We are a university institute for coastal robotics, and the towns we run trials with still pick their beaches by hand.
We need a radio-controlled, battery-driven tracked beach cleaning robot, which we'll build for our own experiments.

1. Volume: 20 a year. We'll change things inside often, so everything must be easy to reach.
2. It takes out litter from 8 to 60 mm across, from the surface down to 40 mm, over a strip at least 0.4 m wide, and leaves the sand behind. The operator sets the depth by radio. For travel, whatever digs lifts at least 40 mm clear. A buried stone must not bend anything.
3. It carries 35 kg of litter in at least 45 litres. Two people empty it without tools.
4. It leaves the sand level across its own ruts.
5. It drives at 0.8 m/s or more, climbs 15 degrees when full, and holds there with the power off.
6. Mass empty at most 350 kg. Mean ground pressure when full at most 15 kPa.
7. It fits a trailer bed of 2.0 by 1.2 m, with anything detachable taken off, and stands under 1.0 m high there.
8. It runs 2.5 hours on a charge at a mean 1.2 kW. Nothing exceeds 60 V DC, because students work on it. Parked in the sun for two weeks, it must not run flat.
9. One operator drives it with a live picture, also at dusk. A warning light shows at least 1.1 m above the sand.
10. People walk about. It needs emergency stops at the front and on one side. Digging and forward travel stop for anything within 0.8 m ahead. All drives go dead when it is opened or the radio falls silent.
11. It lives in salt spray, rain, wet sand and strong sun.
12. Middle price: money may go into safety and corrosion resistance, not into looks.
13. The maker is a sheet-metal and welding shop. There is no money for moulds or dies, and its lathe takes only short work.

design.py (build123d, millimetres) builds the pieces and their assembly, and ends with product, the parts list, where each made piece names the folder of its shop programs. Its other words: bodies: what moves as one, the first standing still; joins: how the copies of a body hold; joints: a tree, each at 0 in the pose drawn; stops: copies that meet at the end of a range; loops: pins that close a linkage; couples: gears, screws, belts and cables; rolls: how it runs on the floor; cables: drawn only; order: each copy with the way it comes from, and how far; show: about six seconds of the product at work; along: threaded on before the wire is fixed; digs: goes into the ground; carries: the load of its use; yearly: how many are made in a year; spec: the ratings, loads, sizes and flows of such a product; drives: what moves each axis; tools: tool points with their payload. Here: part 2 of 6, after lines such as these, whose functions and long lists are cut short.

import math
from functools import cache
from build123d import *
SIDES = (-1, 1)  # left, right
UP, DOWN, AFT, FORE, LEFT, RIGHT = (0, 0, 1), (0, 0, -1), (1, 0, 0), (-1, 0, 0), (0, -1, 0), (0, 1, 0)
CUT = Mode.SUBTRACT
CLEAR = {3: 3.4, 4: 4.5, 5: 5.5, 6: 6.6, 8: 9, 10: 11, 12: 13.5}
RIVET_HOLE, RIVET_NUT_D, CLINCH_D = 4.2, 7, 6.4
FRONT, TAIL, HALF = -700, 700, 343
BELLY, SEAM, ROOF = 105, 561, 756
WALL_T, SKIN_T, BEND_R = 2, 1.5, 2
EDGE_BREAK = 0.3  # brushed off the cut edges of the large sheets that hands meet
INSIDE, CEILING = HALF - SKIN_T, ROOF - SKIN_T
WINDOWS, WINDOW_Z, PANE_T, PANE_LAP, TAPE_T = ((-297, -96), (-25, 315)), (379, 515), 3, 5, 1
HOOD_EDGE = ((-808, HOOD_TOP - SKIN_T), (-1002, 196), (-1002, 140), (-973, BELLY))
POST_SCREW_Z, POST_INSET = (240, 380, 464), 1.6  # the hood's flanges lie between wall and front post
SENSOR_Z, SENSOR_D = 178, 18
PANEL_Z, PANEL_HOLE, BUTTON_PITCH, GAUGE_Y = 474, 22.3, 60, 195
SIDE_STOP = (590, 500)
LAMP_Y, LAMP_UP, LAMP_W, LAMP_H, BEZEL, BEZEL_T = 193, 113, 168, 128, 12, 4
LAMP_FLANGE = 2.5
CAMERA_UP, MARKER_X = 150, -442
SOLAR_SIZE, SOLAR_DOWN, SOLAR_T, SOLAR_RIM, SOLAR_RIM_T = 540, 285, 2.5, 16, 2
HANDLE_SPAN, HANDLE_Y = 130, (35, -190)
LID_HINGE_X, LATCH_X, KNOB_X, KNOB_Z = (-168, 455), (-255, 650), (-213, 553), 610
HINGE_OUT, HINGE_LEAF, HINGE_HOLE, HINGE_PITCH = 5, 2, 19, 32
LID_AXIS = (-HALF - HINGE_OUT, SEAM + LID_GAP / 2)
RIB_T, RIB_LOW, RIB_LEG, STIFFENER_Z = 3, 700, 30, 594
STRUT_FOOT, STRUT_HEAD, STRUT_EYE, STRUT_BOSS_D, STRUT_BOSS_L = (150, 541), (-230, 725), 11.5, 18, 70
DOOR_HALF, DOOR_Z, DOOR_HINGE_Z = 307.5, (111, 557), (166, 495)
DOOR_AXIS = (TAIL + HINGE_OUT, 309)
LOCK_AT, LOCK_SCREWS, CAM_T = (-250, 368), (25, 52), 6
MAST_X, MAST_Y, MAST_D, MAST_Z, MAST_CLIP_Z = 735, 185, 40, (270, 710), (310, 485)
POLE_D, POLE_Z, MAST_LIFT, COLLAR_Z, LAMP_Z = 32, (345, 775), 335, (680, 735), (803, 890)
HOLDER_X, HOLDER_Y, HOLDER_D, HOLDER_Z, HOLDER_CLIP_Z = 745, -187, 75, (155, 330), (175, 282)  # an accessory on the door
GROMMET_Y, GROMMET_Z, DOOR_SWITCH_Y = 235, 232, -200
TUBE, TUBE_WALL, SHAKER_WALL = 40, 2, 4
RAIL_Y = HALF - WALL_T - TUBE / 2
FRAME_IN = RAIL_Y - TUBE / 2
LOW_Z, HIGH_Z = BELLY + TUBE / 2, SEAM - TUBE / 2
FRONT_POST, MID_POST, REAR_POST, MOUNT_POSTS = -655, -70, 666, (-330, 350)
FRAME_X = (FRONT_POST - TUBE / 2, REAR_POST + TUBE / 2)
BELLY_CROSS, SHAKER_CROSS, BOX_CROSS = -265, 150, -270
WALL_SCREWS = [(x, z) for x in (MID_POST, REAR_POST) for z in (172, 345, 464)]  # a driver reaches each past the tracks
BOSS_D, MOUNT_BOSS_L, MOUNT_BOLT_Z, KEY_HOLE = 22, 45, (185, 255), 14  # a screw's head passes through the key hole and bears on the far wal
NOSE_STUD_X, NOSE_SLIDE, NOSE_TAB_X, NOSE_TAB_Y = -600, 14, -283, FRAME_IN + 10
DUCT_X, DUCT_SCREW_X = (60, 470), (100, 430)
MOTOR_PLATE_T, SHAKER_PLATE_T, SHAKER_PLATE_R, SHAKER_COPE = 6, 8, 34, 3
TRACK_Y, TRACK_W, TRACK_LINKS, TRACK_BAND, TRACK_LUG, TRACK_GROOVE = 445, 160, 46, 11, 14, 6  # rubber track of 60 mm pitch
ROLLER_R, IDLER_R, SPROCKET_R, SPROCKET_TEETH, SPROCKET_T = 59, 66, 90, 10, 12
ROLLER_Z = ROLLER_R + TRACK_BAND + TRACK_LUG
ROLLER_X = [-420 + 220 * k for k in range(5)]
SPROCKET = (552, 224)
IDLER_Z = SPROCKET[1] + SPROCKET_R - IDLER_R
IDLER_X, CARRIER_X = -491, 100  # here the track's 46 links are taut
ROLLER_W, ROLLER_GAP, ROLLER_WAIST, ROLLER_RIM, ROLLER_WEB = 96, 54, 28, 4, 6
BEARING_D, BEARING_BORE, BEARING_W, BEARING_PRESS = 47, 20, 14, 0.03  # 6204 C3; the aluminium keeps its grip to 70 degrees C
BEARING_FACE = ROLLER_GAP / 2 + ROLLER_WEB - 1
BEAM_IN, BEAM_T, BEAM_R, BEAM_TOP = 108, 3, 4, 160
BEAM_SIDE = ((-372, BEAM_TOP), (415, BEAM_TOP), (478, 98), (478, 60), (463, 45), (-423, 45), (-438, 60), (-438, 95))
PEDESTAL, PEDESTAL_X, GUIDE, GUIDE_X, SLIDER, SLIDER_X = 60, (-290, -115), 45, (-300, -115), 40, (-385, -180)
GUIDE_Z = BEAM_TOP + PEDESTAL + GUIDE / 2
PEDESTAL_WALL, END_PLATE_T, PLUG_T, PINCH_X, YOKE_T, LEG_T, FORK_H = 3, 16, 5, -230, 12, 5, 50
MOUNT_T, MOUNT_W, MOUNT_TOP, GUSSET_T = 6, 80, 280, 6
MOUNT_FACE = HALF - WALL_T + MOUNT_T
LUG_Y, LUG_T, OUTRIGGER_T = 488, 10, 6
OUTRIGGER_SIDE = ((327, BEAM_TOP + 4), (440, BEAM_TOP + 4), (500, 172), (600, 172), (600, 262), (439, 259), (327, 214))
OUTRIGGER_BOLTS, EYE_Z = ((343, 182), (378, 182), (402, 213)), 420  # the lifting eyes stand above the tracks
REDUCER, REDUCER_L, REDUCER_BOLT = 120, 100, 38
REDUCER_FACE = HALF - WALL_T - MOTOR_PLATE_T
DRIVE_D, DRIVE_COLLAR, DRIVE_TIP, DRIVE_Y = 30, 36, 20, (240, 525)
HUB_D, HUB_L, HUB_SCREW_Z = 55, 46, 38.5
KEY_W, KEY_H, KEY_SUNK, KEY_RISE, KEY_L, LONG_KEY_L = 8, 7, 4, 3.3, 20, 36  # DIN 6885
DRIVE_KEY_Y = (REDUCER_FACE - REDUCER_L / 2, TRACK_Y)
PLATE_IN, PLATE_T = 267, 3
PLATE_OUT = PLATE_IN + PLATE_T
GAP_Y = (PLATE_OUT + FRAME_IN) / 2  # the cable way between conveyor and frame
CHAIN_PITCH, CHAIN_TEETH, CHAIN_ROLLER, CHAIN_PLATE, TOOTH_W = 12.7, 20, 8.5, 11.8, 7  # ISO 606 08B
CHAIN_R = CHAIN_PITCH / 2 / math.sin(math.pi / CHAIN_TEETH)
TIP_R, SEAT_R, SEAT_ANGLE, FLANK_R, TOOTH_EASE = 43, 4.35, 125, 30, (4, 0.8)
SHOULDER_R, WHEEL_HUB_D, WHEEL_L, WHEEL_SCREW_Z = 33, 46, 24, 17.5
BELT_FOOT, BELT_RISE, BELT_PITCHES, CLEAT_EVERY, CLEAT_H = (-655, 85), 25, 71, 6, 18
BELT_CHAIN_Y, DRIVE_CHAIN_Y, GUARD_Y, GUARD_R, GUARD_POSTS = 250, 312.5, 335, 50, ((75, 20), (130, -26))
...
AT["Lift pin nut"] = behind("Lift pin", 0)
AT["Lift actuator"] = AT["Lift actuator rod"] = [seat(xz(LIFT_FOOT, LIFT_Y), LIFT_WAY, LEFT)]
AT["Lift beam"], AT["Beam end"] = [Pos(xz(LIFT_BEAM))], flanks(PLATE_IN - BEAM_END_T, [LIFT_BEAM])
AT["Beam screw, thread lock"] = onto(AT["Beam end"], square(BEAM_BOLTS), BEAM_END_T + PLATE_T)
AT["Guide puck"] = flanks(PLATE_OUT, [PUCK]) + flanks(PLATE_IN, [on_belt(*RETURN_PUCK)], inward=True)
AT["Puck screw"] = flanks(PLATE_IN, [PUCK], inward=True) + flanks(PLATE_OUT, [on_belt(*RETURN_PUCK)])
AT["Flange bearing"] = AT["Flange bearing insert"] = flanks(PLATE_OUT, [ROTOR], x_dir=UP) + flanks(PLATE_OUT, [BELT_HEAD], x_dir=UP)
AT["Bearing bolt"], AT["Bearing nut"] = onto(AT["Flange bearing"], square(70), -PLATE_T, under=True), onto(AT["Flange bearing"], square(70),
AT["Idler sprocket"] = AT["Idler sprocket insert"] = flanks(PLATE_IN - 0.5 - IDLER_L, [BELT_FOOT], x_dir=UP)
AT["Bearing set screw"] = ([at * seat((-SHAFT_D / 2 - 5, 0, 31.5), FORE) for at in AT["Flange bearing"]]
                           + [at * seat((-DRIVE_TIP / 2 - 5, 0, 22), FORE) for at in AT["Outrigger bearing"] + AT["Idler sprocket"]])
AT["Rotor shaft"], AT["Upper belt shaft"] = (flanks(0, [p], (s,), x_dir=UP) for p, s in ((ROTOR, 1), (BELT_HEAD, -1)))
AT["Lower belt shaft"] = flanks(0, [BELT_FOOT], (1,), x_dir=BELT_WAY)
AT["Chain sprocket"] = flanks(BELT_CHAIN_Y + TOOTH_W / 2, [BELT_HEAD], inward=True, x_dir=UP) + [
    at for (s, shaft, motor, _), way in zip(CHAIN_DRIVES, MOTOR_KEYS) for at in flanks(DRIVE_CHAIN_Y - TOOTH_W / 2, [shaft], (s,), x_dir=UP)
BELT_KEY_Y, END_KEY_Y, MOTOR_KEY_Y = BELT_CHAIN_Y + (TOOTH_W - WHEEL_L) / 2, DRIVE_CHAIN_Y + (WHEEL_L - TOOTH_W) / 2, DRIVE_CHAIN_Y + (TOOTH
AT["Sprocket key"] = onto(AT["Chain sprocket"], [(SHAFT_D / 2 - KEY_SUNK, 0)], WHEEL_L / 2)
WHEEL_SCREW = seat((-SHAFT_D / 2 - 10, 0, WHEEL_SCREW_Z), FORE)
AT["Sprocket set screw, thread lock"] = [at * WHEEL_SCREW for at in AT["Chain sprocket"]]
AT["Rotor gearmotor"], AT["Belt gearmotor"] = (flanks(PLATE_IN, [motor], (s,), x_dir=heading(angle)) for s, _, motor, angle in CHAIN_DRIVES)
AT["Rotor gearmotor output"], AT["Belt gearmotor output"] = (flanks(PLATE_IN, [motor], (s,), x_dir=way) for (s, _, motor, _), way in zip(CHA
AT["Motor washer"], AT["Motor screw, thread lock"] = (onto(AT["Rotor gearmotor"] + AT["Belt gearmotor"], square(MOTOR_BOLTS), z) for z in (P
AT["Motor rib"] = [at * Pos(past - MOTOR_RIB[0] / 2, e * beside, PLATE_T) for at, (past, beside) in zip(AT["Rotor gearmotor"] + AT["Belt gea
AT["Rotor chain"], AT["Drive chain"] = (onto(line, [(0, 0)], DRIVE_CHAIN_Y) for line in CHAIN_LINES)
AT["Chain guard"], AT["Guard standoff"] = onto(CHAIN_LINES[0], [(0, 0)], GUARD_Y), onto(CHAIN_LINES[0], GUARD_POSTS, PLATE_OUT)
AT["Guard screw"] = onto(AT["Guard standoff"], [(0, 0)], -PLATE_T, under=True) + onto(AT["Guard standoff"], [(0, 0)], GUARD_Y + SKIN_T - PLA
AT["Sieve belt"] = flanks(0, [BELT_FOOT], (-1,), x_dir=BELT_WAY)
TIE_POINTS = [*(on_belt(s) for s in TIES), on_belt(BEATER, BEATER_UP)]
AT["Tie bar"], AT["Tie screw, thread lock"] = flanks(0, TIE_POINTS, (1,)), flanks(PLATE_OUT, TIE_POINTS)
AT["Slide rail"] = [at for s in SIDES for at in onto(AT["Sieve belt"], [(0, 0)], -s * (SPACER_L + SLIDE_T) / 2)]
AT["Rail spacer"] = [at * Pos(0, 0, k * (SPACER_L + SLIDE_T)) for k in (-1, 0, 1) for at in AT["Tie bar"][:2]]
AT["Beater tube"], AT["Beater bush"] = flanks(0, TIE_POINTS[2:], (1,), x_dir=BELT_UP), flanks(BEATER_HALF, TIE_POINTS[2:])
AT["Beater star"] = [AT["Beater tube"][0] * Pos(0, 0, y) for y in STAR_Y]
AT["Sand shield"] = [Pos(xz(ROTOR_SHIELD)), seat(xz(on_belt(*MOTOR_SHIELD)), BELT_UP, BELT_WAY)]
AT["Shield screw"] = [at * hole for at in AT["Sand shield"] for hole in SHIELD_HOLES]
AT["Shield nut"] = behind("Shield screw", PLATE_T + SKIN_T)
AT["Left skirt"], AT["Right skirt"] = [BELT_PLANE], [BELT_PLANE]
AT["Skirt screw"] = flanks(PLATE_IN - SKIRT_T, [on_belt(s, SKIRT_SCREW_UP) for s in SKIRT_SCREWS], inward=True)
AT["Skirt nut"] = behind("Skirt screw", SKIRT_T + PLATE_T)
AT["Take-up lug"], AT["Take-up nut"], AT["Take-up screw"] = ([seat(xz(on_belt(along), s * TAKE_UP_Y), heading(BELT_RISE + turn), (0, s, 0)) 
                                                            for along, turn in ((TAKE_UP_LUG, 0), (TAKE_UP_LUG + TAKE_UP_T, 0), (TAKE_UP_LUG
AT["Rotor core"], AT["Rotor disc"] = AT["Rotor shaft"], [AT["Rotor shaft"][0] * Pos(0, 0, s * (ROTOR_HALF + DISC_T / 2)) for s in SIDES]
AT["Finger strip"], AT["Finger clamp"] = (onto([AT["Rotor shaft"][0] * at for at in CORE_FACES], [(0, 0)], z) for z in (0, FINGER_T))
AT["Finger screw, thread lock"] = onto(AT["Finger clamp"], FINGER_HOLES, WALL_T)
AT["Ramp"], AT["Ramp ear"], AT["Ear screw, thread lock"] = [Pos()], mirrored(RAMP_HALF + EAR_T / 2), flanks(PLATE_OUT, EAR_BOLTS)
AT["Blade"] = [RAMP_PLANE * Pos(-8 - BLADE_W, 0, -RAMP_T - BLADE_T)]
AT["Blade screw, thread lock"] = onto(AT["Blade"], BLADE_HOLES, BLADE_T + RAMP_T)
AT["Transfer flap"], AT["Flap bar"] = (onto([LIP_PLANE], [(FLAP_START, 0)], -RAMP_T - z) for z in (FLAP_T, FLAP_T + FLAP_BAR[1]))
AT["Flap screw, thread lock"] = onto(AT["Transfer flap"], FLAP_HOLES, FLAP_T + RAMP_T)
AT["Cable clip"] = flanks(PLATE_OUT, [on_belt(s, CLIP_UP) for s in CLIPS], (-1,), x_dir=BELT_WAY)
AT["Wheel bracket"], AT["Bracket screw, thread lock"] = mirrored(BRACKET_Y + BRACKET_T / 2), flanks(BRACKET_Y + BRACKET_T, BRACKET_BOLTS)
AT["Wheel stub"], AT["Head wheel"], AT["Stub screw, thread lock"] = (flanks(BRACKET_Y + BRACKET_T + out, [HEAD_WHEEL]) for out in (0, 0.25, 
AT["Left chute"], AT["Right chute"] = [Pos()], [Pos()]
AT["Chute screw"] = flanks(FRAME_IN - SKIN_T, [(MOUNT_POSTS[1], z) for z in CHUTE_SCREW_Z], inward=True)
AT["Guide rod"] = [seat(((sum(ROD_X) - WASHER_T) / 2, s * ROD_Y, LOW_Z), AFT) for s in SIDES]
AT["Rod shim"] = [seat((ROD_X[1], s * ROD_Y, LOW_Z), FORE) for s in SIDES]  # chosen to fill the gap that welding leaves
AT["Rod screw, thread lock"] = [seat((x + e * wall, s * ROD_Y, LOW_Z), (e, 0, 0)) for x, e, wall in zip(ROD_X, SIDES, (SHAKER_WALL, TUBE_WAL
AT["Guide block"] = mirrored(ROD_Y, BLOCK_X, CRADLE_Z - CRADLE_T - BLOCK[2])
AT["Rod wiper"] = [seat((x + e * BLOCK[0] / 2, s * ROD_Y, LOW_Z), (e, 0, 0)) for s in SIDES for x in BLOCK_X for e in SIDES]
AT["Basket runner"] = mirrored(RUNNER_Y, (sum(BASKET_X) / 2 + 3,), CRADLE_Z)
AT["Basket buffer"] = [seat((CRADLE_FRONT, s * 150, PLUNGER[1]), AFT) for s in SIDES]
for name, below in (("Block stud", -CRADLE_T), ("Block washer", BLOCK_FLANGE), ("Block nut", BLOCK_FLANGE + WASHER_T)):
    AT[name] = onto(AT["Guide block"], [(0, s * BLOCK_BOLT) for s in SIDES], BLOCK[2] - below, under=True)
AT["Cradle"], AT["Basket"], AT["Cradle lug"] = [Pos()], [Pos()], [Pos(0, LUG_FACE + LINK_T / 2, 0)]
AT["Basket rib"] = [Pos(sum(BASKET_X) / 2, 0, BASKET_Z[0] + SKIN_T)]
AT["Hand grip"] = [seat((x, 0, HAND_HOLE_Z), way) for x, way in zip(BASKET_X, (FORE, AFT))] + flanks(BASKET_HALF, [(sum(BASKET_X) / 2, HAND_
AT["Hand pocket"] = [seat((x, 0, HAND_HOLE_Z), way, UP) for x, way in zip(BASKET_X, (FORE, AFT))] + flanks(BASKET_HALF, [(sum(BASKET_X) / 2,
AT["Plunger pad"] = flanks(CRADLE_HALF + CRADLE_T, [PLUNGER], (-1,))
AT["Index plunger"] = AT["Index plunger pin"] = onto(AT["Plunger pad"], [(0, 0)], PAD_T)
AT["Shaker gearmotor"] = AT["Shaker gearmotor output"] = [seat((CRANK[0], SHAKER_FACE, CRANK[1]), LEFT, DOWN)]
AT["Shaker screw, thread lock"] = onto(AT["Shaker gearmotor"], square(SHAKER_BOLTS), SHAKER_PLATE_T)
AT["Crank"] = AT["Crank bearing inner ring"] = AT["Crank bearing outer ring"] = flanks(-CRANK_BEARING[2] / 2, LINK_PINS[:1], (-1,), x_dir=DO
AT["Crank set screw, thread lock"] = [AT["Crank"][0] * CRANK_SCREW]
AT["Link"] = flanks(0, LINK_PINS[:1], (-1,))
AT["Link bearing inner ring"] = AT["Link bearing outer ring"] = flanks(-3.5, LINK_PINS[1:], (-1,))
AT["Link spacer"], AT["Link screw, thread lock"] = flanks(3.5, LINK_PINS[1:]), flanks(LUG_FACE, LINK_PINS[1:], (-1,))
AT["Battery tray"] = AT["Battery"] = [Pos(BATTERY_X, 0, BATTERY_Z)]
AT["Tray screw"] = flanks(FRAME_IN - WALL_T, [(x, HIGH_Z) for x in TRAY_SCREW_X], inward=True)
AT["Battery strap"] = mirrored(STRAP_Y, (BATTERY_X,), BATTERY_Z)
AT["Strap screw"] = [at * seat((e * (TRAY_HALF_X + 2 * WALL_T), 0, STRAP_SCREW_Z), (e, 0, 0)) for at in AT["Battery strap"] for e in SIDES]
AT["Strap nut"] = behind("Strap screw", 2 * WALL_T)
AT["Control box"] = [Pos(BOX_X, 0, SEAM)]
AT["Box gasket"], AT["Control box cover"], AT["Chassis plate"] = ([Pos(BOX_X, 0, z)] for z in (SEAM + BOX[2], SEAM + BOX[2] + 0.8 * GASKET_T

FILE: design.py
AT["Box screw"], AT["Chassis screw"] = mirrored(BOX_SCREW_Y, (BOX_CROSS, MID_POST), SEAM + BOX_FOOT), onto(AT["Chassis plate"], square(*CHASSIS_SCREWS))
AT["Cover screw"] = onto(AT["Control box cover"], BOX_CORNERS, BOX_COVER)
FRONT_PORTS = [seat((BOX_X - BOX[0] / 2, y, GLAND_Z), FORE) for y in FRONT_GLANDS]
END_PORTS = [[seat((BOX_X + x, s * BOX[1] / 2, GLAND_Z), (0, s, 0)) for x in END_GLANDS[s]] for s in SIDES]
AT["Nose plug"], AT["Signal gland"] = FRONT_PORTS[:4], [at for end in END_PORTS for at in end[:-3]]
AT["Power gland"] = FRONT_PORTS[4:] + [at for end in END_PORTS for at in end[-3:]]
AT["Module screw"] = []
for name, (size, *points) in MODULES.items():
    AT[name] = onto(AT["Chassis plate"], points)
    AT["Module screw"] += onto(AT[name], [(0, e * (size[1] / 2 + 5)) for e in SIDES], 4.5)
AT["Isolator handle"] = onto(AT["Control box cover"], MODULES["Isolator"][1:], BOX_COVER)
AT["Isolator nut"] = behind("Isolator handle", BOX_WALL)
AT["Controller board"] = onto(AT["Chassis plate"], [BOARD_AT], BOARD_LIFT)
AT["Board standoff"], AT["Board screw"] = (onto(AT["Controller board"], square(*BOARD_HOLES), z) for z in (-BOARD_LIFT - CHASSIS_T, BOARD[2]))
AT["Cable duct"] = [Pos(sum(DUCT_X) / 2, s * (FRAME_IN - 5), SEAM) * Rot(0, 0, 90 - 90 * s) for s in SIDES]
AT["Duct screw"] = mirrored(FRAME_IN + 8, DUCT_SCREW_X, SEAM + SKIN_T)
AT["Lid switch"] = [Pos(BOX_X + END_GLANDS[1][1], FRAME_IN + 10, SEAM)]
AT["Door switch"] = [seat((REAR_POST + 6, DOOR_SWITCH_Y, SEAM - TUBE), DOWN, RIGHT)]
AT["Switch screw"] = onto(AT["Lid switch"] + AT["Door switch"], [(-20, 0), (20, 0)], 3)
AT["Switch magnet"] = flanks(INSIDE, [(BOX_X + END_GLANDS[1][1], SEAM + 18)], (1,), inward=True) + [seat((TAIL - WALL_T, DOOR_SWITCH_Y, SEAM - TUBE - 14), FORE)]
AT["Radio receiver"] = flanks(HALF - WALL_T - TAPE_T - PANE_T, [(BOX_X + END_GLANDS[1][0], 495)], (1,), inward=True)

# skins
for name in ("Left wall", "Right wall", "Hood", "Left cheek", "Right cheek", "Nose", "Left nose side", "Right nose side", "Front panel", "Lid", "Left lid side", "Right lid side", "Rear door"):
    AT[name] = [Pos()]
AT["Wall screw"] = flanks(HALF, WALL_SCREWS)
for name, xs in zip(("Small window", "Large window"), WINDOWS):
    AT[name + " tape"], AT[name] = (flanks(HALF - WALL_T - y, [(sum(xs) / 2, sum(WINDOW_Z) / 2)], (1,), inward=True) for y in (0, TAPE_T))
AT["Post screw"] = flanks(HALF, [(FRONT_POST, z) for z in POST_SCREW_Z])
AT["Post shim"] = flanks(HALF - WALL_T - POST_INSET, [(FRONT_POST, POST_SCREW_Z[-1])])
AT["Nose stud"], AT["Nose screw"] = mirrored(RAIL_Y, (NOSE_STUD_X,), SEAM), mirrored(NOSE_TAB_Y, (NOSE_TAB_X,), SEAM + SKIN_T)
AT["Obstacle sensor"] = [seat((HOOD_EDGE[1][0], 0, SENSOR_Z), FORE, LEFT)]
AT["Sensor nut"] = onto(AT["Obstacle sensor"], [(0, 0)], SKIN_T)
AT["Lamp bezel"] = AT["Flood lamp"] = onto([NOSE_PLANE], [(LAMP_UP, s * LAMP_Y) for s in SIDES])
AT["Lamp screw"] = onto(AT["Flood lamp"], LAMP_SCREWS, -SKIN_T - LAMP_FLANGE, under=True)
AT["Camera"] = AT["Camera lens"] = onto([NOSE_PLANE], [(CAMERA_UP, 0)])
AT["Marker lamp"] = BEVELS
AT["Fitting screw"] = onto(AT["Camera"], CAMERA_SCREWS, -SKIN_T, under=True) + onto(BEVELS, MARKER_SCREWS, -SKIN_T, under=True)
for name, ys in (("Battery gauge", (GAUGE_Y,)), ("Stop button", (2 * BUTTON_PITCH,)), ("Push button", (BUTTON_PITCH, -BUTTON_PITCH, -2 * BUTTON_PITCH)), ("Selector switch", (0,)), ("Charge socket", (-GAUGE_Y,))):
    AT[name] = [seat((FRONT, y, PANEL_Z), FORE) for y in ys]
PANEL_ROW = AT["Battery gauge"] + AT["Stop button"] + AT["Push button"] + AT["Selector switch"] + AT["Charge socket"]
AT["Stop button"] = AT["Stop button"] + flanks(HALF, [SIDE_STOP], (-1,))
AT["Panel nut"] = onto(PANEL_ROW, [(0, 0)], -SKIN_T, under=True) + onto(AT["Stop button"][1:], [(0, 0)], -WALL_T, under=True)
AT["Lid seal"] = mirrored(HALF - 13, (0,), SEAM)
AT["Lid rib"] = [Pos(x, 0, 0) for x in RIB_X]
AT["Hinge stiffener"] = [Pos(sum(RIB_X) / 2, RIB_LEG / 2 - INSIDE, STIFFENER_Z)]
AT["Solar panel"], AT["Solar frame"] = (onto([LID_PLANE], [(SOLAR_DOWN, 0)], z) for z in (0, SOLAR_T))
AT["Solar rivet"] = onto(AT["Solar frame"], SOLAR_RIVETS, SOLAR_RIM_T)
AT["Handle"] = [AT["Solar frame"][0] * Pos(SOLAR_SIZE / 2 - SOLAR_RIM, HANDLE_Y[0], SOLAR_RIM_T), seat((TAIL, HANDLE_Y[1], 577), AFT, DOWN)]
AT["Handle screw"] = [at for handle, grip in zip(AT["Handle"], (SKIN_T + SOLAR_T + SOLAR_RIM_T, SKIN_T)) for at in onto([handle], HANDLE_SCREWS, -grip, under=True)]
AT["Lid knob"], AT["Knob screw"] = flanks(HALF, [(x, KNOB_Z) for x in KNOB_X]), flanks(INSIDE, [(x, KNOB_Z) for x in KNOB_X], inward=True)
AT["Latch base"] = AT["Latch loop"] = AT["Latch keeper"] = flanks(HALF, [(x, SEAM) for x in LATCH_X])
AT["Latch screw"], AT["Keeper rivet"] = onto(AT["Latch base"], LATCH_SCREWS, 2), onto(AT["Latch base"], KEEPER_RIVETS, 2)
AT["Fixed hinge leaf"] = AT["Moving hinge leaf"] = [seat((x, -HALF, LID_AXIS[1]), LEFT, UP) for x in LID_HINGE_X] + [seat((TAIL, DOOR_AXIS[1], z), AFT, LEFT) for z in DOOR_HINGE_Z]
FIXED_HOLES = [(-x, y) for x, y in HINGE_HOLES]
AT["Lid hinge screw"], AT["Leaf screw, thread lock"] = (onto(AT["Fixed hinge leaf"][:2], points, HINGE_LEAF) for points in (FIXED_HOLES, HINGE_HOLES))
AT["Leaf nut"] = behind("Leaf screw, thread lock", HINGE_LEAF + SKIN_T)
AT["Door hinge screw, thread lock"] = onto(AT["Fixed hinge leaf"][2:], HINGE_HOLES, HINGE_LEAF) + onto(AT["Fixed hinge leaf"][2:], FIXED_HOLES, HINGE_LEAF)
AT["Door hinge nut"] = behind("Door hinge screw, thread lock", HINGE_LEAF + WALL_T)
AT["Gas strut"] = AT["Gas strut rod"] = [seat((STRUT_X, *STRUT_FOOT), STRUT_WAY, AFT)]
AT["Strut pin"] = [seat((STRUT_X - e * (STRUT_EYE / 2 + 0.25), *p), (e, 0, 0)) for p, e in ((STRUT_FOOT, 1), (STRUT_HEAD, -1))]
AT["Strut nut"] = [seat((RIB_X[1] + RIB_T / 2, *STRUT_HEAD), AFT)]
AT["Door lock"] = AT["Door lock spindle"] = [seat((TAIL, *LOCK_AT), AFT)]
AT["Lock cam"], AT["Cam screw, thread lock"] = (onto(AT["Door lock"], [(0, 0)], -WALL_T - z, under=True) for z in (0.2, 0.2 + CAM_T))
AT["Lock screw"] = onto(AT["Door lock"], [(0, y) for y in LOCK_SCREWS], -WALL_T, under=True)
for name in ("Mast tube", "Mast foot", "Mast collar", "Mast pole", "Pole stop ring", "Lamp seat", "Signal lamp"):
    AT[name] = [Pos(MAST_X, MAST_Y, 0)]
COLLAR_SCREW = seat((POLE_D / 2 + 14, 0, 722), AFT)
AT["Mast thumb screw"] = [AT["Mast collar"][0] * COLLAR_SCREW]
AT["Holder tube"] = AT["Holder floor"] = [Pos(HOLDER_X, HOLDER_Y, HOLDER_Z[0])]
AT["Mast clip"], AT["Holder clip"] = ([seat((TAIL, y, z), AFT, DOWN) for z in zs] for y, zs in ((MAST_Y, MAST_CLIP_Z), (HOLDER_Y, HOLDER_CLIP_Z)))
AT["Door stiffener"] = [Pos(TAIL - WALL_T, MAST_Y, 0)]
AT["Mast clip screw"], AT["Clip screw, thread lock"] = (onto(AT[name], CLIP_SCREWS, -grip, under=True) for name, grip in (("Mast clip", 2 * WALL_T), ("Holder clip", WALL_T)))
AT["Door grommet"] = [seat((TAIL, GROMMET_Y, GROMMET_Z), AFT)]

# drag bar
AT["Towing eye"] = [seat((REAR_POST, s * TOW_Y, BELLY), DOWN) for s in SIDES] + [seat((DRAG_BOSS_X, s * TOW_Y, TOW_Z), FORE, UP) for s in SIDES]
AT["Tow chain"] = mirrored(TOW_Y, (HITCH_X,), TOW_Z)
AT["Drag front bar"], AT["Drag back bar"] = ([Pos(x, 0, TOW_Z)] for x in DRAG_X)
AT["Drag post"], AT["Drag skid"], AT["Drag arm"] = mirrored(DRAG_POST_Y, DRAG_X[:1]), mirrored(DRAG_POST_Y, DRAG_X[:1]), mirrored(DRAG_POST_Y, z=TOW_Z)
BRACE_RUN = (DRAG_X[1] - DRAG_X[0], DRAG_POST_Y - 45 - BRACE_Y)
AT["Drag brace"] = [seat((sum(DRAG_X) / 2, s * (BRACE_Y + BRACE_RUN[1] / 2), TOW_Z + DRAG_TUBE / 2), UP, (BRACE_RUN[0], -s * BRACE_RUN[1], 0)) for s in SIDES]
RAKE_X = DRAG_X[1] + DRAG_TUBE / 2
AT["Drag plug"] = mirrored(DRAG_POST_Y, DRAG_X[:1], DRAG_POST_TOP) + flanks(RAKE_BAR_HALF, [(DRAG_X[1], TOW_Z)])
AT["Drag blade"] = [Pos(RAKE_X, 0, 0)]
AT["Drag screw, thread lock"] = [seat((RAKE_X + WALL_T, y, TOW_Z), AFT) for y in RAKE_BOLT_Y]

# each screw that goes into a tube's wall has a flush rivet nut, under what it clamps
GRIPS = {"Wall screw": WALL_T, "Post screw": WALL_T + POST_INSET, "Nose screw": SKIN_T, "Nose stud": 0, "Tray screw": WALL_T, "Duct screw": SKIN_T, "Chute screw": SKIN_T, "Box screw": BOX_FOOT,
         "Lid hinge screw": HINGE_LEAF + WALL_T, "Latch screw": 2 + WALL_T, "Switch screw": 3, "Finger screw, thread lock": WALL_T + FINGER_T, "Drag screw, thread lock": WALL_T}
AT["Rivet nut"] = [at * Pos(0, 0, -grip) for name, grip in GRIPS.items() for at in AT[name]]


def within(piece, *names):
    """The places of these pieces' copies, in the coordinates of the first copy of a piece."""
    return seen_from(AT[piece][0], [at for name in names for at in AT[name]])


def half(places, side):
    return [at for at in places if at.position.Y * side > 0]


# ================================================================ frame
ACROSS = Plane((0, 0, 0), x_dir=UP, z_dir=RIGHT)
POST_Z = (BELLY + TUBE, SEAM - TUBE)


def make_bottom_rail():
    with BuildPart() as part:
        box_tube(Plane.YZ, TUBE, TUBE_WALL, *FRAME_X)
    return part.part


def top_rail(side):
    nuts = [at for at in half(AT["Rivet nut"], side) if at.position.Z > SEAM - TUBE and abs(at.position.Y) > FRAME_IN - 1]
    with BuildPart() as part:
        box_tube(Plane.YZ, TUBE, TUBE_WALL, *FRAME_X)
        holes(RIVET_NUT_D, TUBE_WALL, seen_from(Pos(0, side * RAIL_Y, HIGH_Z), nuts))
    return part.part


def make_left_top_rail():
    return top_rail(-1)


def make_right_top_rail():
    return top_rail(1)


def make_front_post():
    with BuildPart() as part:
        box_tube(Plane.XY, TUBE, TUBE_WALL, *POST_Z)
        holes(RIVET_NUT_D, TUBE_WALL, flanks(TUBE / 2, [(0, z) for z in POST_SCREW_Z], (-1,)))
    return part.part


def make_mount_post():
    with BuildPart() as part:
        box_tube(Plane.XY, TUBE, TUBE_WALL, *POST_Z)
        holes(BOSS_D, TUBE, flanks(TUBE / 2, [(0, z) for z in (*MOUNT_BOLT_Z, EYE_Z)], (-1,)))
        holes(RIVET_NUT_D, TUBE_WALL, flanks(TUBE / 2, [(0, z) for z in CHUTE_SCREW_Z], (1,)))
    return part.part


def make_wall_post():
    with BuildPart() as part:
        box_tube(Plane.XY, TUBE, TUBE_WALL, *POST_Z)
        holes(RIVET_NUT_D, TUBE_WALL, flanks(TUBE / 2, [(0, z) for x, z in WALL_SCREWS if x == MID_POST], (-1,)))
    return part.part


def make_cross_member():
    with BuildPart() as part:
        box_tube(ACROSS, TUBE, TUBE_WALL, -FRAME_IN, FRAME_IN)
    return part.part


def make_box_bearer():
    with BuildPart() as part:
        add(make_cross_member())
        holes(RIVET_NUT_D, TUBE_WALL, mirrored(BOX_SCREW_Y, z=TUBE / 2))
    return part.part


def make_strut_bearer():
    with BuildPart() as part:
        add(make_box_bearer())
        holes(STRUT_BOSS_D, TUBE, [seat((TUBE / 2, STRUT_FOOT[0], 0), AFT)])
    return part.part


def make_door_header():
    with BuildPart() as part:
        add(make_cross_member())
        holes(RIVET_NUT_D, 3 + TUBE_WALL, within("Door header", "Switch screw")[2:])
    return part.part


def rod_bearer(wall):
    with BuildPart() as part:
        box_tube(ACROSS, TUBE, wall, -FRAME_IN, FRAME_IN)
        holes(CLEAR[8], wall, [seat((TUBE / 2, s * ROD_Y, 0), AFT) for s in SIDES])
        holes(KEY_HOLE, wall, [seat((-TUBE / 2, s * ROD_Y, 0), FORE) for s in SIDES])
    return part.part


def make_shaker_cross_member():
    """Its thick wall takes the shaker's push and pull, and the lift actuator."""
    return rod_bearer(SHAKER_WALL)


def make_rear_cross_member():
    with BuildPart() as part:
        add(rod_bearer(TUBE_WALL))
        holes(TOW_BOSS_D, TUBE, mirrored(TOW_Y, z=TUBE / 2))
    return part.part


def boss(d, length, thread):
    with BuildPart() as part:
        spin((thread / 2, 0), (d / 2 - 0.5, 0), (d / 2, 0.5), (d / 2, length - 0.5), (d / 2 - 0.5, length), (thread / 2, length))
    return part.part


def make_mount_boss():
    return boss(BOSS_D - 0.2, MOUNT_BOSS_L, 12)


def make_towing_boss():
    return boss(TOW_BOSS_D - 0.2, MOUNT_BOSS_L, 10)


def make_pivot_block():
    """The pivot pin's shoulder is piloted in the seat, and screwed down on its floor."""
    wide, thick = PIVOT_BLOCK
    with BuildPart() as part:
        block((-wide / 2, wide / 2), (-thick / 2, thick / 2), (-wide / 2, SEAM - 5 - HEAD_PIVOT[1]))
        for d, depth in ((10, thick), (PIN_D, PIVOT_SEAT)):
            holes(d, depth, flanks(thick / 2, [(0, 0)], (1,)))
    return part.part


def make_lift_stop():
    with BuildPart() as part:
        block((0, MOTOR_PLATE_T), (4 - TUBE / 2, TUBE / 2 - 4), (0, FRAME_IN - POST_INSET - PLATE_OUT - 7))
    return part.part

def make_actuator_lug():
    root, (x, z), r = SHAKER_CROSS - TUBE / 2, LIFT_FOOT, LIFT_LUG_R
    with BuildPart() as part:
        with BuildSketch(Plane.XZ) as outline:
            Polygon((root, BELLY + 4), (root, BELLY + TUBE - 4), (x + 8, z + r), (x - r, z + r), (x - r, z - r), align=None)
            fillet(outline.vertices().group_by(Axis.X)[0], r - 4)
            with Locations(LIFT_FOOT):
                Circle(LIFT_HOLE / 2, mode=CUT)
        extrude(amount=LIFT_LUG_T / 2, both=True)
    return part.part


def make_wheel_hanger():
    (x0, z), (x1, _) = BRACKET_BOLTS
    with BuildPart() as part:
        with BuildSketch(Plane.XZ) as outline:
            Polygon((x0 - 14, BELLY), (x0 - 14, z - 14), (x1 + 14, z - 14), (x1 + 40, BELLY), align=None)
            fillet(outline.vertices().group_by(Axis.Y)[0], 8)
            with Locations(*BRACKET_BOLTS):
                Circle(5, mode=CUT)
        extrude(amount=HANGER_T / 2, both=True)
    return part.part


def make_strut_boss():
    r = STRUT_BOSS_D / 2 - 0.1
    with BuildPart() as part:
        spin((0, 0), (r - 0.5, 0), (r, 0.5), (r, STRUT_BOSS_L - 0.5), (r - 0.5, STRUT_BOSS_L), (0, STRUT_BOSS_L))
        blind_threads(8, ROD_THREAD, [Pos(0, 0, STRUT_BOSS_L)])
    return part.part


def make_motor_plate():
    left, right = MOUNT_POSTS[1] + TUBE / 2, REAR_POST - TUBE / 2
    with BuildPart() as part:
        with BuildSketch(Plane.XZ):
            Polygon((left, POST_Z[0]), (right, POST_Z[0]), (right, 295), (left, 295), align=None)
            with Locations(SPROCKET):
                Circle(25, mode=CUT)
                with Locations(*square(2 * REDUCER_BOLT)):
                    Circle(CLEAR[8] / 2, mode=CUT)
            with Locations((left + 62, 220)):
                RectangleRounded(70, 90, 15, mode=CUT)
        extrude(amount=MOTOR_PLATE_T / 2, both=True)
    return part.part


def make_shaker_plate():
    """Its root is coped round the cross member's corners, so that the welds reach the tube's top and bottom."""
    root, (x, z), r = SHAKER_CROSS - TUBE / 2 + SHAKER_COPE, CRANK, SHAKER_PLATE_R
    with BuildPart() as part:
        with BuildSketch(Plane.XZ) as outline:
            Polygon((root, BELLY), (root, BELLY + TUBE), (x + 10, z + r), (x - r, z + r), (x - r, z - r + 10), align=None)
            fillet(outline.vertices().sort_by(Axis.X)[:3], r - 4)
            with Locations((SHAKER_CROSS, LOW_Z)):
                RectangleRounded(TUBE, TUBE, 2 * SHAKER_WALL, mode=CUT)
            with Locations(CRANK):
                Circle(14.2, mode=CUT)
                with Locations(*square(SHAKER_BOLTS)):
                    Circle(CLEAR[5] / 2, mode=CUT)
        extrude(amount=SHAKER_PLATE_T / 2, both=True)
    return part.part


# ================================================================ running gear
def make_track_beam(edge_break=EDGE_BREAK):
    out = BEAM_IN / 2 + BEAM_T
    (x0, _), (x1, _) = BEAM_SIDE[:2]
    with BuildPart() as part:
        folded(BEAM_T, DOWN, [(x0, -out, BEAM_TOP), (x1, -out, BEAM_TOP), (x1, out, BEAM_TOP), (x0, out, BEAM_TOP)], *(upright(BEAM_SIDE, s * out) for s in SIDES), radius=BEAM_R)
        holes(CLEAR[10], BEAM_T, flanks(out, WHEELS[:len(ROLLER_X)]))
        break_edges(part.part, BEAM_T, edge_break)
    return part.part


def make_tension_pedestal():
    with BuildPart() as part:
        box_tube(Plane.YZ.shift_origin((0, 0, BEAM_TOP + PEDESTAL / 2)), PEDESTAL, PEDESTAL_WALL, *PEDESTAL_X)
    return part.part


GUIDE_PLANE = Plane.YZ.shift_origin((0, 0, GUIDE_Z))


def make_tension_guide():
    with BuildPart() as part:
        box_tube(GUIDE_PLANE, GUIDE, TUBE_WALL, *GUIDE_X)
        holes(CLEAR[8], TUBE_WALL, [Pos(PINCH_X, 0, GUIDE_Z + GUIDE / 2)])
    return part.part


def make_guide_end_plate():
    with BuildPart() as part:
        with BuildSketch(GUIDE_PLANE.offset(GUIDE_X[1])):
            Rectangle(GUIDE, GUIDE)
            Circle(8, mode=CUT)
        extrude(amount=END_PLATE_T)
    return part.part


def make_fork_slider():
    with BuildPart() as part:
        box_tube(GUIDE_PLANE, SLIDER, TUBE_WALL, *SLIDER_X)
    return part.part


def make_slider_plug():
    with BuildPart() as part:
        with BuildSketch(GUIDE_PLANE.offset(SLIDER_X[1])):
            RectangleRounded(SLIDER - 2, SLIDER - 2, 4)
            with Locations((0, -12)):
                Circle(2.75, mode=CUT)  # vent
        extrude(amount=PLUG_T)
    return part.part


def make_fork_yoke():
    with BuildPart() as part:
        block((SLIDER_X[0] - YOKE_T, SLIDER_X[0]), (-BEAM_IN / 2, BEAM_IN / 2), (GUIDE_Z - FORK_H / 2, GUIDE_Z + FORK_H / 2))
    return part.part


def make_fork_leg():
    root, tip, high = SLIDER_X[0], IDLER_X - 20, FORK_H / 2
    with BuildPart() as part:
        with BuildSketch(Plane.XZ):
            Polygon(*((x, GUIDE_Z + z) for x, z in ((root, -high), (root, high), (tip + 8, high), (tip, high - 8), (tip, 12 - high), (tip + 12, -high))), align=None)
            with Locations((IDLER_X, IDLER_Z)):
                Circle(CLEAR[10] / 2, mode=CUT)
        extrude(amount=LEG_T / 2, both=True)
    return part.part


def make_carrier_bracket():
    floor, inner = BEAM_TOP + BEAM_T, BEAM_IN / 2
    leg = [(CARRIER_X + x, z) for x, z in ((-30, floor), (30, floor), (30, IDLER_Z + 8), (16, IDLER_Z + 22), (-16, IDLER_Z + 22), (-30, IDLER_Z + 8))]
    with BuildPart() as part:
        folded(BEAM_T, DOWN, [(CARRIER_X + x, y, floor) for x, y in ((-30, -inner), (30, -inner), (30, inner), (-30, inner))], *(upright(leg, s * inner) for s in SIDES), radius=BEAM_R)
        holes(CLEAR[10], BEAM_T, flanks(inner + BEAM_T, [(CARRIER_X, IDLER_Z)]))
    return part.part


def make_mount_plate():
    with BuildPart() as part:
        with BuildSketch(Plane.XZ):
            with Locations((0, (BELLY + MOUNT_TOP) / 2)):
                RectangleRounded(MOUNT_W, MOUNT_TOP - BELLY, 5)
            with Locations(*[(0, z) for z in MOUNT_BOLT_Z]):
                Circle(CLEAR[12] / 2, mode=CUT)
        extrude(amount=MOUNT_T / 2, both=True)
    return part.part


def make_mount_gusset():
    """It grips the beam's inner side and its top."""
    near, far, toe = MOUNT_FACE, TRACK_Y - BEAM_IN / 2 - BEAM_T, TRACK_Y + 15
    with BuildPart() as part:
        with BuildSketch(Plane.YZ):
            Polygon((near, BELLY + 2), (far, BELLY + 2), (far, BEAM_TOP), (toe, BEAM_TOP), (toe, BEAM_TOP + 6), (far, BEAM_TOP + 32), (near + 6, MOUNT_TOP - 40), (near, MOUNT_TOP - 40), align=None)
        extrude(amount=GUSSET_T / 2, both=True)
    return part.part


def make_outrigger_lug():
    with BuildPart() as part:
        with BuildSketch(Plane.XZ):
            Polygon((327, BEAM_TOP), (420, BEAM_TOP), (420, 235), (385, 235), (327, 210), align=None)
            with Locations(*OUTRIGGER_BOLTS):
                Circle(5, mode=CUT)
        extrude(amount=LUG_T / 2, both=True)
    return part.part


def make_outrigger_plate():
    with BuildPart() as part:
        with BuildSketch(Plane.XZ) as outline:
            Polygon(*OUTRIGGER_SIDE, align=None)
            fillet(outline.vertices(), 8)
            with Locations(*OUTRIGGER_BOLTS):
                Circle(CLEAR[10] / 2, mode=CUT)
            with Locations(SPROCKET):
                Circle(16, mode=CUT)
                with Locations(*square(50)):
                    Circle(3, mode=CUT)
        extrude(amount=OUTRIGGER_T / 2, both=True)
    return part.part


def roller(radius):
    """Two dished treads that straddle the track's guide teeth, with a 6204 press seat in each. The axle's caps hold both bearings in."""
    end, gap, floor, seat_r = ROLLER_W / 2, ROLLER_GAP / 2, BEARING_FACE - BEARING_W - 0.1, (BEARING_D - BEARING_PRESS) / 2
    dish, rim = gap + ROLLER_WEB, radius - ROLLER_RIM
    side = ((20, floor), (seat_r, floor), (seat_r, dish - 0.5), (seat_r + 0.5, dish), (rim - 3, dish), (rim, dish + 3), (rim, end), (radius - 1.5, end), (radius, end - 1.5), (radius, gap), (ROLLER_WAIST, gap))
    with BuildPart() as part:
        spin(*side, *((r, -z) for r, z in reversed(side)))
    return part.part


def make_road_roller():
    return roller(ROLLER_R)


def make_idler_wheel():
    return roller(IDLER_R)


AXLE_THREAD = 20


def make_axle():
    end, shoulder, r = BEAM_IN / 2 - 0.2, BEARING_FACE - BEARING_W, BEARING_BORE / 2
    side = ((0, end), (r - 0.5, end), (r, end - 0.5), (r, shoulder), (12, shoulder))
    with BuildPart() as part:
        spin(*side, *((x, -z) for x, z in reversed(side)))
        blind_threads(10, AXLE_THREAD, [Pos(0, 0, end), Pos(0, 0, -end) * Rot(180, 0, 0)])
    return part.part


def make_labyrinth_cap():
    """It steps into the mouth of the bearing's seat and over the dish, with 0.5 all round; the gap is packed with grease."""
    high = BEAM_IN / 2 - BEARING_FACE
    with BuildPart() as part:
        spin((10.05, 0), (13, 0), (13, 0.5), (23, 0.5), (23, 1.5), (27, 1.5), (27, 3.5), (13, 3.5), (13, high), (10.05, high))
    return part.part


def make_drive_shaft():
    z = lambda y: y - DRIVE_Y[0]
    r, collar, tip = DRIVE_D / 2 - 0.015, DRIVE_COLLAR / 2, DRIVE_TIP / 2 - 0.015
    hub, end = z(TRACK_Y - HUB_L / 2), z(DRIVE_Y[1])
    with BuildPart() as part:
        spin((0, 0), (r - 1, 0), (r, 1), (r, z(REDUCER_FACE)), (collar, z(REDUCER_FACE)), (collar, hub), (r, hub), (r, hub + HUB_L - 1), (r - 1, hub + HUB_L), (tip, hub + HUB_L), (tip, end - 1), (tip - 1, end), (0, end))
        keyways(DRIVE_D, LONG_KEY_L, [z(y) for y in DRIVE_KEY_Y])
    return part.part


def make_sprocket_hub():
    r, out = DRIVE_D / 2, HUB_D / 2
    with BuildPart() as part:
        spin((r, 0.5), (r + 0.5, 0), (out - 1, 0), (out, 1), (out, HUB_L - 1), (out - 1, HUB_L), (r + 0.5, HUB_L), (r, HUB_L - 0.5))
        hub_keyway(DRIVE_D, 0, HUB_L)
        holes(8, 16, [HUB_SCREW], -2)
    return part.part


def make_track_sprocket():
    """Open sprocket: steep flanks drive the track's bars, and sand leaves through the windows."""
    tip, floor = SPROCKET_R + TRACK_GROOVE, SPROCKET_R - 14
    with BuildSketch() as pocket:
        Polygon((floor, -8), (tip, -15), (tip, 15), (floor, 8), align=None)
        fillet(pocket.vertices().group_by(Axis.X)[0], 3)
    with BuildPart() as part:
        with BuildSketch():
            Circle(tip)
            with PolarLocations(0, SPROCKET_TEETH, 180 / SPROCKET_TEETH):
                add(pocket.sketch, mode=CUT)
            with PolarLocations(53, SPROCKET_TEETH // 2):
                Circle(13, mode=CUT)
            Circle(HUB_D / 2 + 0.15, mode=CUT)
        extrude(amount=SPROCKET_T / 2, both=True)
    return part.part


def make_rubber_track():
    """Staggered tread lugs, two rows of guide teeth and steel drive bars; the bars that lie on the sprocket are left out"""
    wheels = [(ROLLER_X[0], ROLLER_Z, ROLLER_R), (ROLLER_X[-1], ROLLER_Z, ROLLER_R), (*SPROCKET, SPROCKET_R), (IDLER_X, IDLER_Z, IDLER_R)]
    outer, edge = loop(wheels, TRACK_BAND), TRACK_W / 2
    rectangle = lambda wide, y, z0, z1: Wire.make_polygon([(-wide / 2, y, z0), (wide / 2, y, z0), (wide / 2, y, z1), (-wide / 2, y, z1)])
    taper = lambda *ends: Solid.make_loft([rectangle(*end) for end in ends], ruled=True)
    lugs = [taper((36, -TRACK_BAND / 2 + 3, s * -4, s * (edge - 1)), (20, -TRACK_BAND / 2 - TRACK_LUG, s * 2, s * (edge - 12))) for s in SIDES]
    teeth = [taper((30, 2, s * 11, s * 24), (14, TRACK_BAND / 2 + 23, s * 12, s * 19)) for s in SIDES]
    bar = Solid.make_box(12, 10, 26, Plane((-6, TRACK_BAND / 2 + 0.5, -13)))
    links, between = (stations(loop(wheels, TRACK_BAND / 2), TRACK_LINKS, shift) for shift in (0, 0.5))
    free = [at for at in links if math.dist(tuple(at.position)[:2], SPROCKET) > SPROCKET_R + 18]
    with BuildPart() as part:
        extrude(Plane.XZ * (outer - loop(wheels)), edge, both=True)
        extrude(Plane.XZ * loop(wheels, TRACK_GROOVE), 9.5, both=True, mode=CUT)
        for places, shapes in ((links, [lugs[0], *teeth]), (between, lugs[1:]), (free, [bar])):
            add([Plane.XZ.location * at * shape for at in places for shape in shapes])
        block((ROLLER_X[0] - 60, ROLLER_X[-1] + 60), (-edge, edge), (-5, 0), CUT)
    return part.part


def make_track_gearmotor():
    middle = seat((0, 0, -REDUCER_L / 2), RIGHT)
    with BuildPart() as part:
        with BuildSketch():
            RectangleRounded(REDUCER, REDUCER, 12)
        extrude(amount=-REDUCER_L)
        for d, z0, z1 in ((84, 55, 78), (98, 78, 205), (88, 205, 250), (22, 250, 258)):  # adapter, motor, brake and encoder, plug
            barrel(d, z0, z1, middle)
        barrel(45.2, -REDUCER_L, 0, mode=CUT)
        barrel(60.2, -70.1, -29.9, mode=CUT)
        holes(8, 16, onto([Pos()], square(2 * REDUCER_BOLT)))
    return part.part


def make_track_gearmotor_output():
    with BuildPart() as part:
        barrel(45, -REDUCER_L, 0)
        barrel(60, -70, -30)
        barrel(DRIVE_D, -REDUCER_L, 0, mode=CUT)
        hub_keyway(DRIVE_D, -REDUCER_L, 0)
    return part.part


def bearing_housing(size, flange, centres, hole, boss_d, high, ring):
    with BuildPart() as part:
        with BuildSketch():
            RectangleRounded(size, size, 10)
            with Locations(*square(centres)):
                Circle(hole / 2, mode=CUT)
        extrude(amount=flange)
        spin((0, flange), (boss_d / 2, flange), (boss_d / 2, high - 4), (boss_d / 2 - 4, high), (0, high))
        barrel(ring + 0.2, 0, high, mode=CUT)
        barrel(ring + 8.2, 5.9, high - 4.9, mode=CUT)
    return part.part


def bearing_insert(bore, ring, high, length, screw_z):
    with BuildPart() as part:
        barrel(ring, 2, length)
        barrel(ring + 8, 6, high - 5)
        barrel(bore, 0, length, mode=CUT)
        holes(6, ring / 2, [seat((-ring / 2, 0, screw_z), FORE)])
    return part.part


def make_outrigger_bearing():
    return bearing_housing(70, 10, 50, 7, 48, 17, 30)


def make_small_insert():
    return bearing_insert(DRIVE_TIP, 30, 17, IDLER_L, 22)


# ================================================================ cleaning unit
def make_flange_bearing():  # UCF205
    return bearing_housing(95, 14, 70, 12, 68, 27, 35)


def make_flange_bearing_insert():
    return bearing_insert(SHAFT_D, 35, 27, 36, 31.5)

def make_conveyor_side(edge_break=EDGE_BREAK):
    """One plate serves both sides, so it has the slots of both chain drives; a motor's cable leaves by the other plate's slot."""
    top, end, shoulder, ear = 518, BELT_HEAD[0] + 50, 356, CORE_TUBE / 2 + 2
    lean, (x, z) = 90 - BELT_CHAIN_LEAN, LIFT_BEAM
    edge = [(-895, 20), (-645, 20), on_belt(440, -62), (x - ear, z - ear), (x + ear, z - ear), on_belt(545, -62), on_belt(600, -62),
            *(polar(polar(BELT_MOTOR, 52, lean), 42, lean + turn) for turn in (-90, 90)), (end, 400), (end, top),
            on_belt((top - on_belt(0, 110)[1]) / BELT_WAY[2], 110), on_belt(130, 110), (-690, shoulder), (-772, shoulder), (-925, 185), (-925, 70)]
    points = lambda *names: {(round(at.position.X, 6), round(at.position.Z, 6)) for name in names for at in AT[name]}
    with BuildPart() as part:
        with BuildSketch(Plane.XZ) as outline:
            Polygon(*edge, align=None)
            fillet(outline.vertices(), 10)
            with Locations((BELT_HEAD[0] + 50, BELT_HEAD[1])):
                SlotCenterToCenter(100, 28, mode=CUT)
            with Locations(Pos(*on_belt(sum(TAKE_UP) / 2)) * Rot(0, 0, BELT_RISE)):
                SlotCenterToCenter(TAKE_UP[1] - TAKE_UP[0], FOOT_AXLE_D + 0.3, mode=CUT)
            for first, last in PLATE_WINDOWS:
                with Locations(Pos(*on_belt((first + last) / 2)) * Rot(0, 0, BELT_RISE)):
                    RectangleRounded(last - first, WINDOW_HIGH, 15, mode=CUT)
            for _, _, motor, angle in CHAIN_DRIVES:
                with Locations(Pos(*polar(motor, sum(MOTOR_SLIDE) / 2, angle)) * Rot(0, 0, angle)):
                    SlotCenterToCenter(MOTOR_SLIDE[1] - MOTOR_SLIDE[0], MOTOR_PILOT + 0.4, mode=CUT)
                    with Locations(*square(MOTOR_BOLTS)):
                        SlotCenterToCenter(MOTOR_SLIDE[1] - MOTOR_SLIDE[0], CLEAR[6], mode=CUT)
            for d, centres in ((28, [ROTOR]), (PIVOT_BUSH[0], [HEAD_PIVOT]), (CLEAR[8], [PUCK, on_belt(*RETURN_PUCK), *TIE_POINTS, *EAR_BOLTS, *points("Beam screw, thread lock")]),
                               (CLEAR[10], points("Bearing bolt")), (CLEAR[5], points("Shield screw", "Skirt screw", "Guard standoff", "Cable clip"))):
                with Locations(*centres):
                    Circle(d / 2, mode=CUT)
        extrude(amount=PLATE_T / 2, both=True)
        break_edges(part.part, PLATE_T, edge_break)
    return part.part


def make_motor_rib():
    """A pair keeps each motor's seat square to its chain."""
    (long, high), (run, fall) = MOTOR_RIB, MOTOR_RIB_SNIPE
    end = [(long / 2, 0), (long / 2, high - fall), (long / 2 - run, high)]
    with BuildPart() as part:
        with BuildSketch(Plane.XZ):
            Polygon(*end, *((-x, z) for x, z in reversed(end)), align=None)
        extrude(amount=MOTOR_RIB_T / 2, both=True)
    return part.part


def make_lift_beam():
    with BuildPart() as part:
        box_tube(ACROSS, CORE_TUBE, TUBE_WALL, BEAM_END_T - PLATE_IN, PLATE_IN - BEAM_END_T)
    return part.part


def make_beam_end():
    with BuildPart() as part:
        with BuildSketch():
            RectangleRounded(CORE_TUBE, CORE_TUBE, 2 * TUBE_WALL)
            with Locations(*square(BEAM_BOLTS)):
                Circle(4, mode=CUT)
        extrude(amount=BEAM_END_T)
    return part.part


def make_beam_lug():
    root, (x, z), r = LIFT_BEAM[0] + CORE_TUBE / 2, LIFT_HEAD, LIFT_LUG_R
    with BuildPart() as part:
        with BuildSketch(Plane.XZ) as outline:
            Polygon((root, LIFT_BEAM[1] - CORE_TUBE / 2 + 4), (x + r, z - r), (x + r, z + r), (root, LIFT_BEAM[1] + CORE_TUBE / 2 - 4), align=None)
            fillet(outline.vertices().group_by(Axis.X)[-1], r - 4)
            with Locations(LIFT_HEAD):
                Circle(LIFT_HOLE / 2, mode=CUT)
        extrude(amount=LIFT_LUG_T / 2, both=True)
    return part.part


LIFT_PISTON, LIFT_TUBE, LIFT_PLUG = (100, 112), 205, (96, 0, 44)


def lift_eye(z, z0, z1):
    """Feature: a flat eye for a pin along x."""
    barrel(2 * PIN_D, -LIFT_EYE / 2, LIFT_EYE / 2, seat((0, 0, z), AFT))
    block((-LIFT_EYE / 2, LIFT_EYE / 2), (-PIN_D, PIN_D), (z0, z1))
    barrel(PIN_D + 0.1, -LIFT_EYE, LIFT_EYE, seat((0, 0, z), AFT), CUT)


def make_lift_actuator():
    with BuildPart() as part:
        with BuildSketch(Plane.XY.offset(20)):
            SlotCenterPoint((28, 0), (0, 0), 56)
        extrude(amount=48)
        barrel(44, 68, LIFT_TUBE)
        barrel(52, 68, 175, Pos(56, 0))
        barrel(16, -20, 0, seat(LIFT_PLUG, AFT))
        barrel(34.2, LIFT_PISTON[0] + LIFT_STROKE[0] - 0.1, LIFT_PISTON[1] + LIFT_STROKE[1] + 0.1, mode=CUT)
        barrel(28.2, LIFT_PISTON[1], LIFT_TUBE, mode=CUT)
        lift_eye(0, 0, 20)
    return part.part


def make_lift_actuator_rod():
    neck = LIFT_L - 24
    with BuildPart() as part:
        barrel(34, *LIFT_PISTON)
        barrel(28, LIFT_PISTON[1], neck)
        lift_eye(LIFT_L, neck, LIFT_L)
    return part.part


def make_pivot_bush():
    outside, length, flange, thick = PIVOT_BUSH
    r, out, end = PIN_D / 2 + 0.03, outside / 2 + 0.015, thick - length
    with BuildPart() as part:
        spin((r, end), (out - 0.4, end), (out, end + 0.4), (out, 0), (flange / 2, 0), (flange / 2, thick), (r, thick))
    return part.part


def make_guide_puck():
    """Two steady the unit's front between the posts and meet the lift stops; two carry the edge chains of the belt's return run."""
    r, length = PUCK_D / 2, FRAME_IN - POST_INSET - PUCK_GAP - PLATE_OUT
    with BuildPart() as part:
        spin((0, 0), (r, 0), (r, length - 2), (r - 2, length), (0, length))
        blind_threads(8, PUCK_THREAD, [Rot(180, 0, 0)])
    return part.part


def make_cable_clip():
    high = GAP_Y - PLATE_OUT
    with BuildPart() as part:
        block((-2.5, 2.5), (-7, 7), (0, high + 7))
        barrel(9, -3, 3, seat((0, 0, high), AFT), CUT)
        spin((0, 0), (2.7, 0), (2.7, -PLATE_T), (3.2, -PLATE_T), (2.2, -PLATE_T - 4), (0, -PLATE_T - 4))
        block((-4, 4), (-1, 1), (-PLATE_T - 4, 0), CUT)
    return part.part


def shaft(end, keys):
    with BuildPart() as part:
        barrel(SHAFT_D, -SHAFT_END, end)
        chamfer(part.edges().filter_by(GeomType.CIRCLE), SHAFT_LEAD)
        keyways(SHAFT_D, KEY_L, keys)
    return part.part


SHAFT_KEYS = {"Rotor shaft": (END_KEY_Y,), "Upper belt shaft": (-BELT_KEY_Y, BELT_KEY_Y, END_KEY_Y)}


def make_rotor_shaft():
    return shaft(SHAFT_LONG_END, SHAFT_KEYS["Rotor shaft"])


def make_lower_belt_shaft():
    """It stands still in the sides' slots, and the take-up screws draw it forward."""
    with BuildPart() as part:
        Cylinder(FOOT_AXLE_D / 2, 2 * FOOT_AXLE_END)
        chamfer(part.edges().filter_by(GeomType.CIRCLE), SHAFT_LEAD)
        holes(8, FOOT_AXLE_D, [seat((FOOT_AXLE_D / 2, 0, s * TAKE_UP_Y), AFT) for s in SIDES])
    return part.part


def make_upper_belt_shaft():
    return shaft(SHAFT_LONG_END, SHAFT_KEYS["Upper belt shaft"])


def tooth_gap():
    """One ISO 606 gap on the +x side, as three arcs: a convex flank, the roller's seat, and the other flank."""
    spoke = 180 - SEAT_ANGLE / 2
    centre = polar((CHAIN_R, 0), SEAT_R + FLANK_R, spoke)
    flank = [polar(centre, FLANK_R, spoke - 180 + turn) for turn in (12, 6, 0)]
    other = [(x, -y) for x, y in reversed(flank)]
    return flank, (flank[-1], (CHAIN_R - SEAT_R, 0), other[0]), other


def toothed_rim(z):
    """The turned profile of the teeth, eased on both sides, and of the shoulder, which clears the chain's plates."""
    deep, side = TOOTH_EASE
    return (TIP_R - deep, z), (TIP_R, z + side), (TIP_R, z + TOOTH_W - side), (TIP_R - deep, z + TOOTH_W), (SHOULDER_R, z + TOOTH_W), (SHOULDER_R, z + TOOTH_W + 4)


def cut_teeth(z):
    arcs = tooth_gap()
    notch = Face(Wire([*(Edge.make_three_point_arc(*arc) for arc in arcs), Edge.make_line(arcs[-1][-1], arcs[0][0])]))
    with BuildSketch(Plane.XY.offset(z)) as gaps:
        with PolarLocations(0, CHAIN_TEETH):
            add(notch)
    extrude(gaps.sketch, TOOTH_W, dir=UP, mode=CUT)


def make_chain_sprocket():
    r, hub = SHAFT_D / 2 + 0.02, WHEEL_HUB_D / 2
    with BuildPart() as part:
        spin((r, 0.5), (r + 0.5, 0), *toothed_rim(0), (hub, TOOTH_W + 4), (hub, WHEEL_L - 1), (hub - 1, WHEEL_L), (r + 0.5, WHEEL_L), (r, WHEEL_L - 0.5))
        cut_teeth(0)
        hub_keyway(SHAFT_D, 0, WHEEL_L)
        holes(6, 14, [WHEEL_SCREW], -2)
    return part.part


def make_idler_sprocket():
    z = BELT_CHAIN_Y - TOOTH_W / 2 - (PLATE_IN - 0.5 - IDLER_L)
    with BuildPart() as part:
        spin((15.1, 2), (24, 2), (24, z), *toothed_rim(z), (15.1, z + TOOTH_W + 4))
        cut_teeth(z)
        barrel(38.2, 5.9, 12.1, mode=CUT)
    return part.part
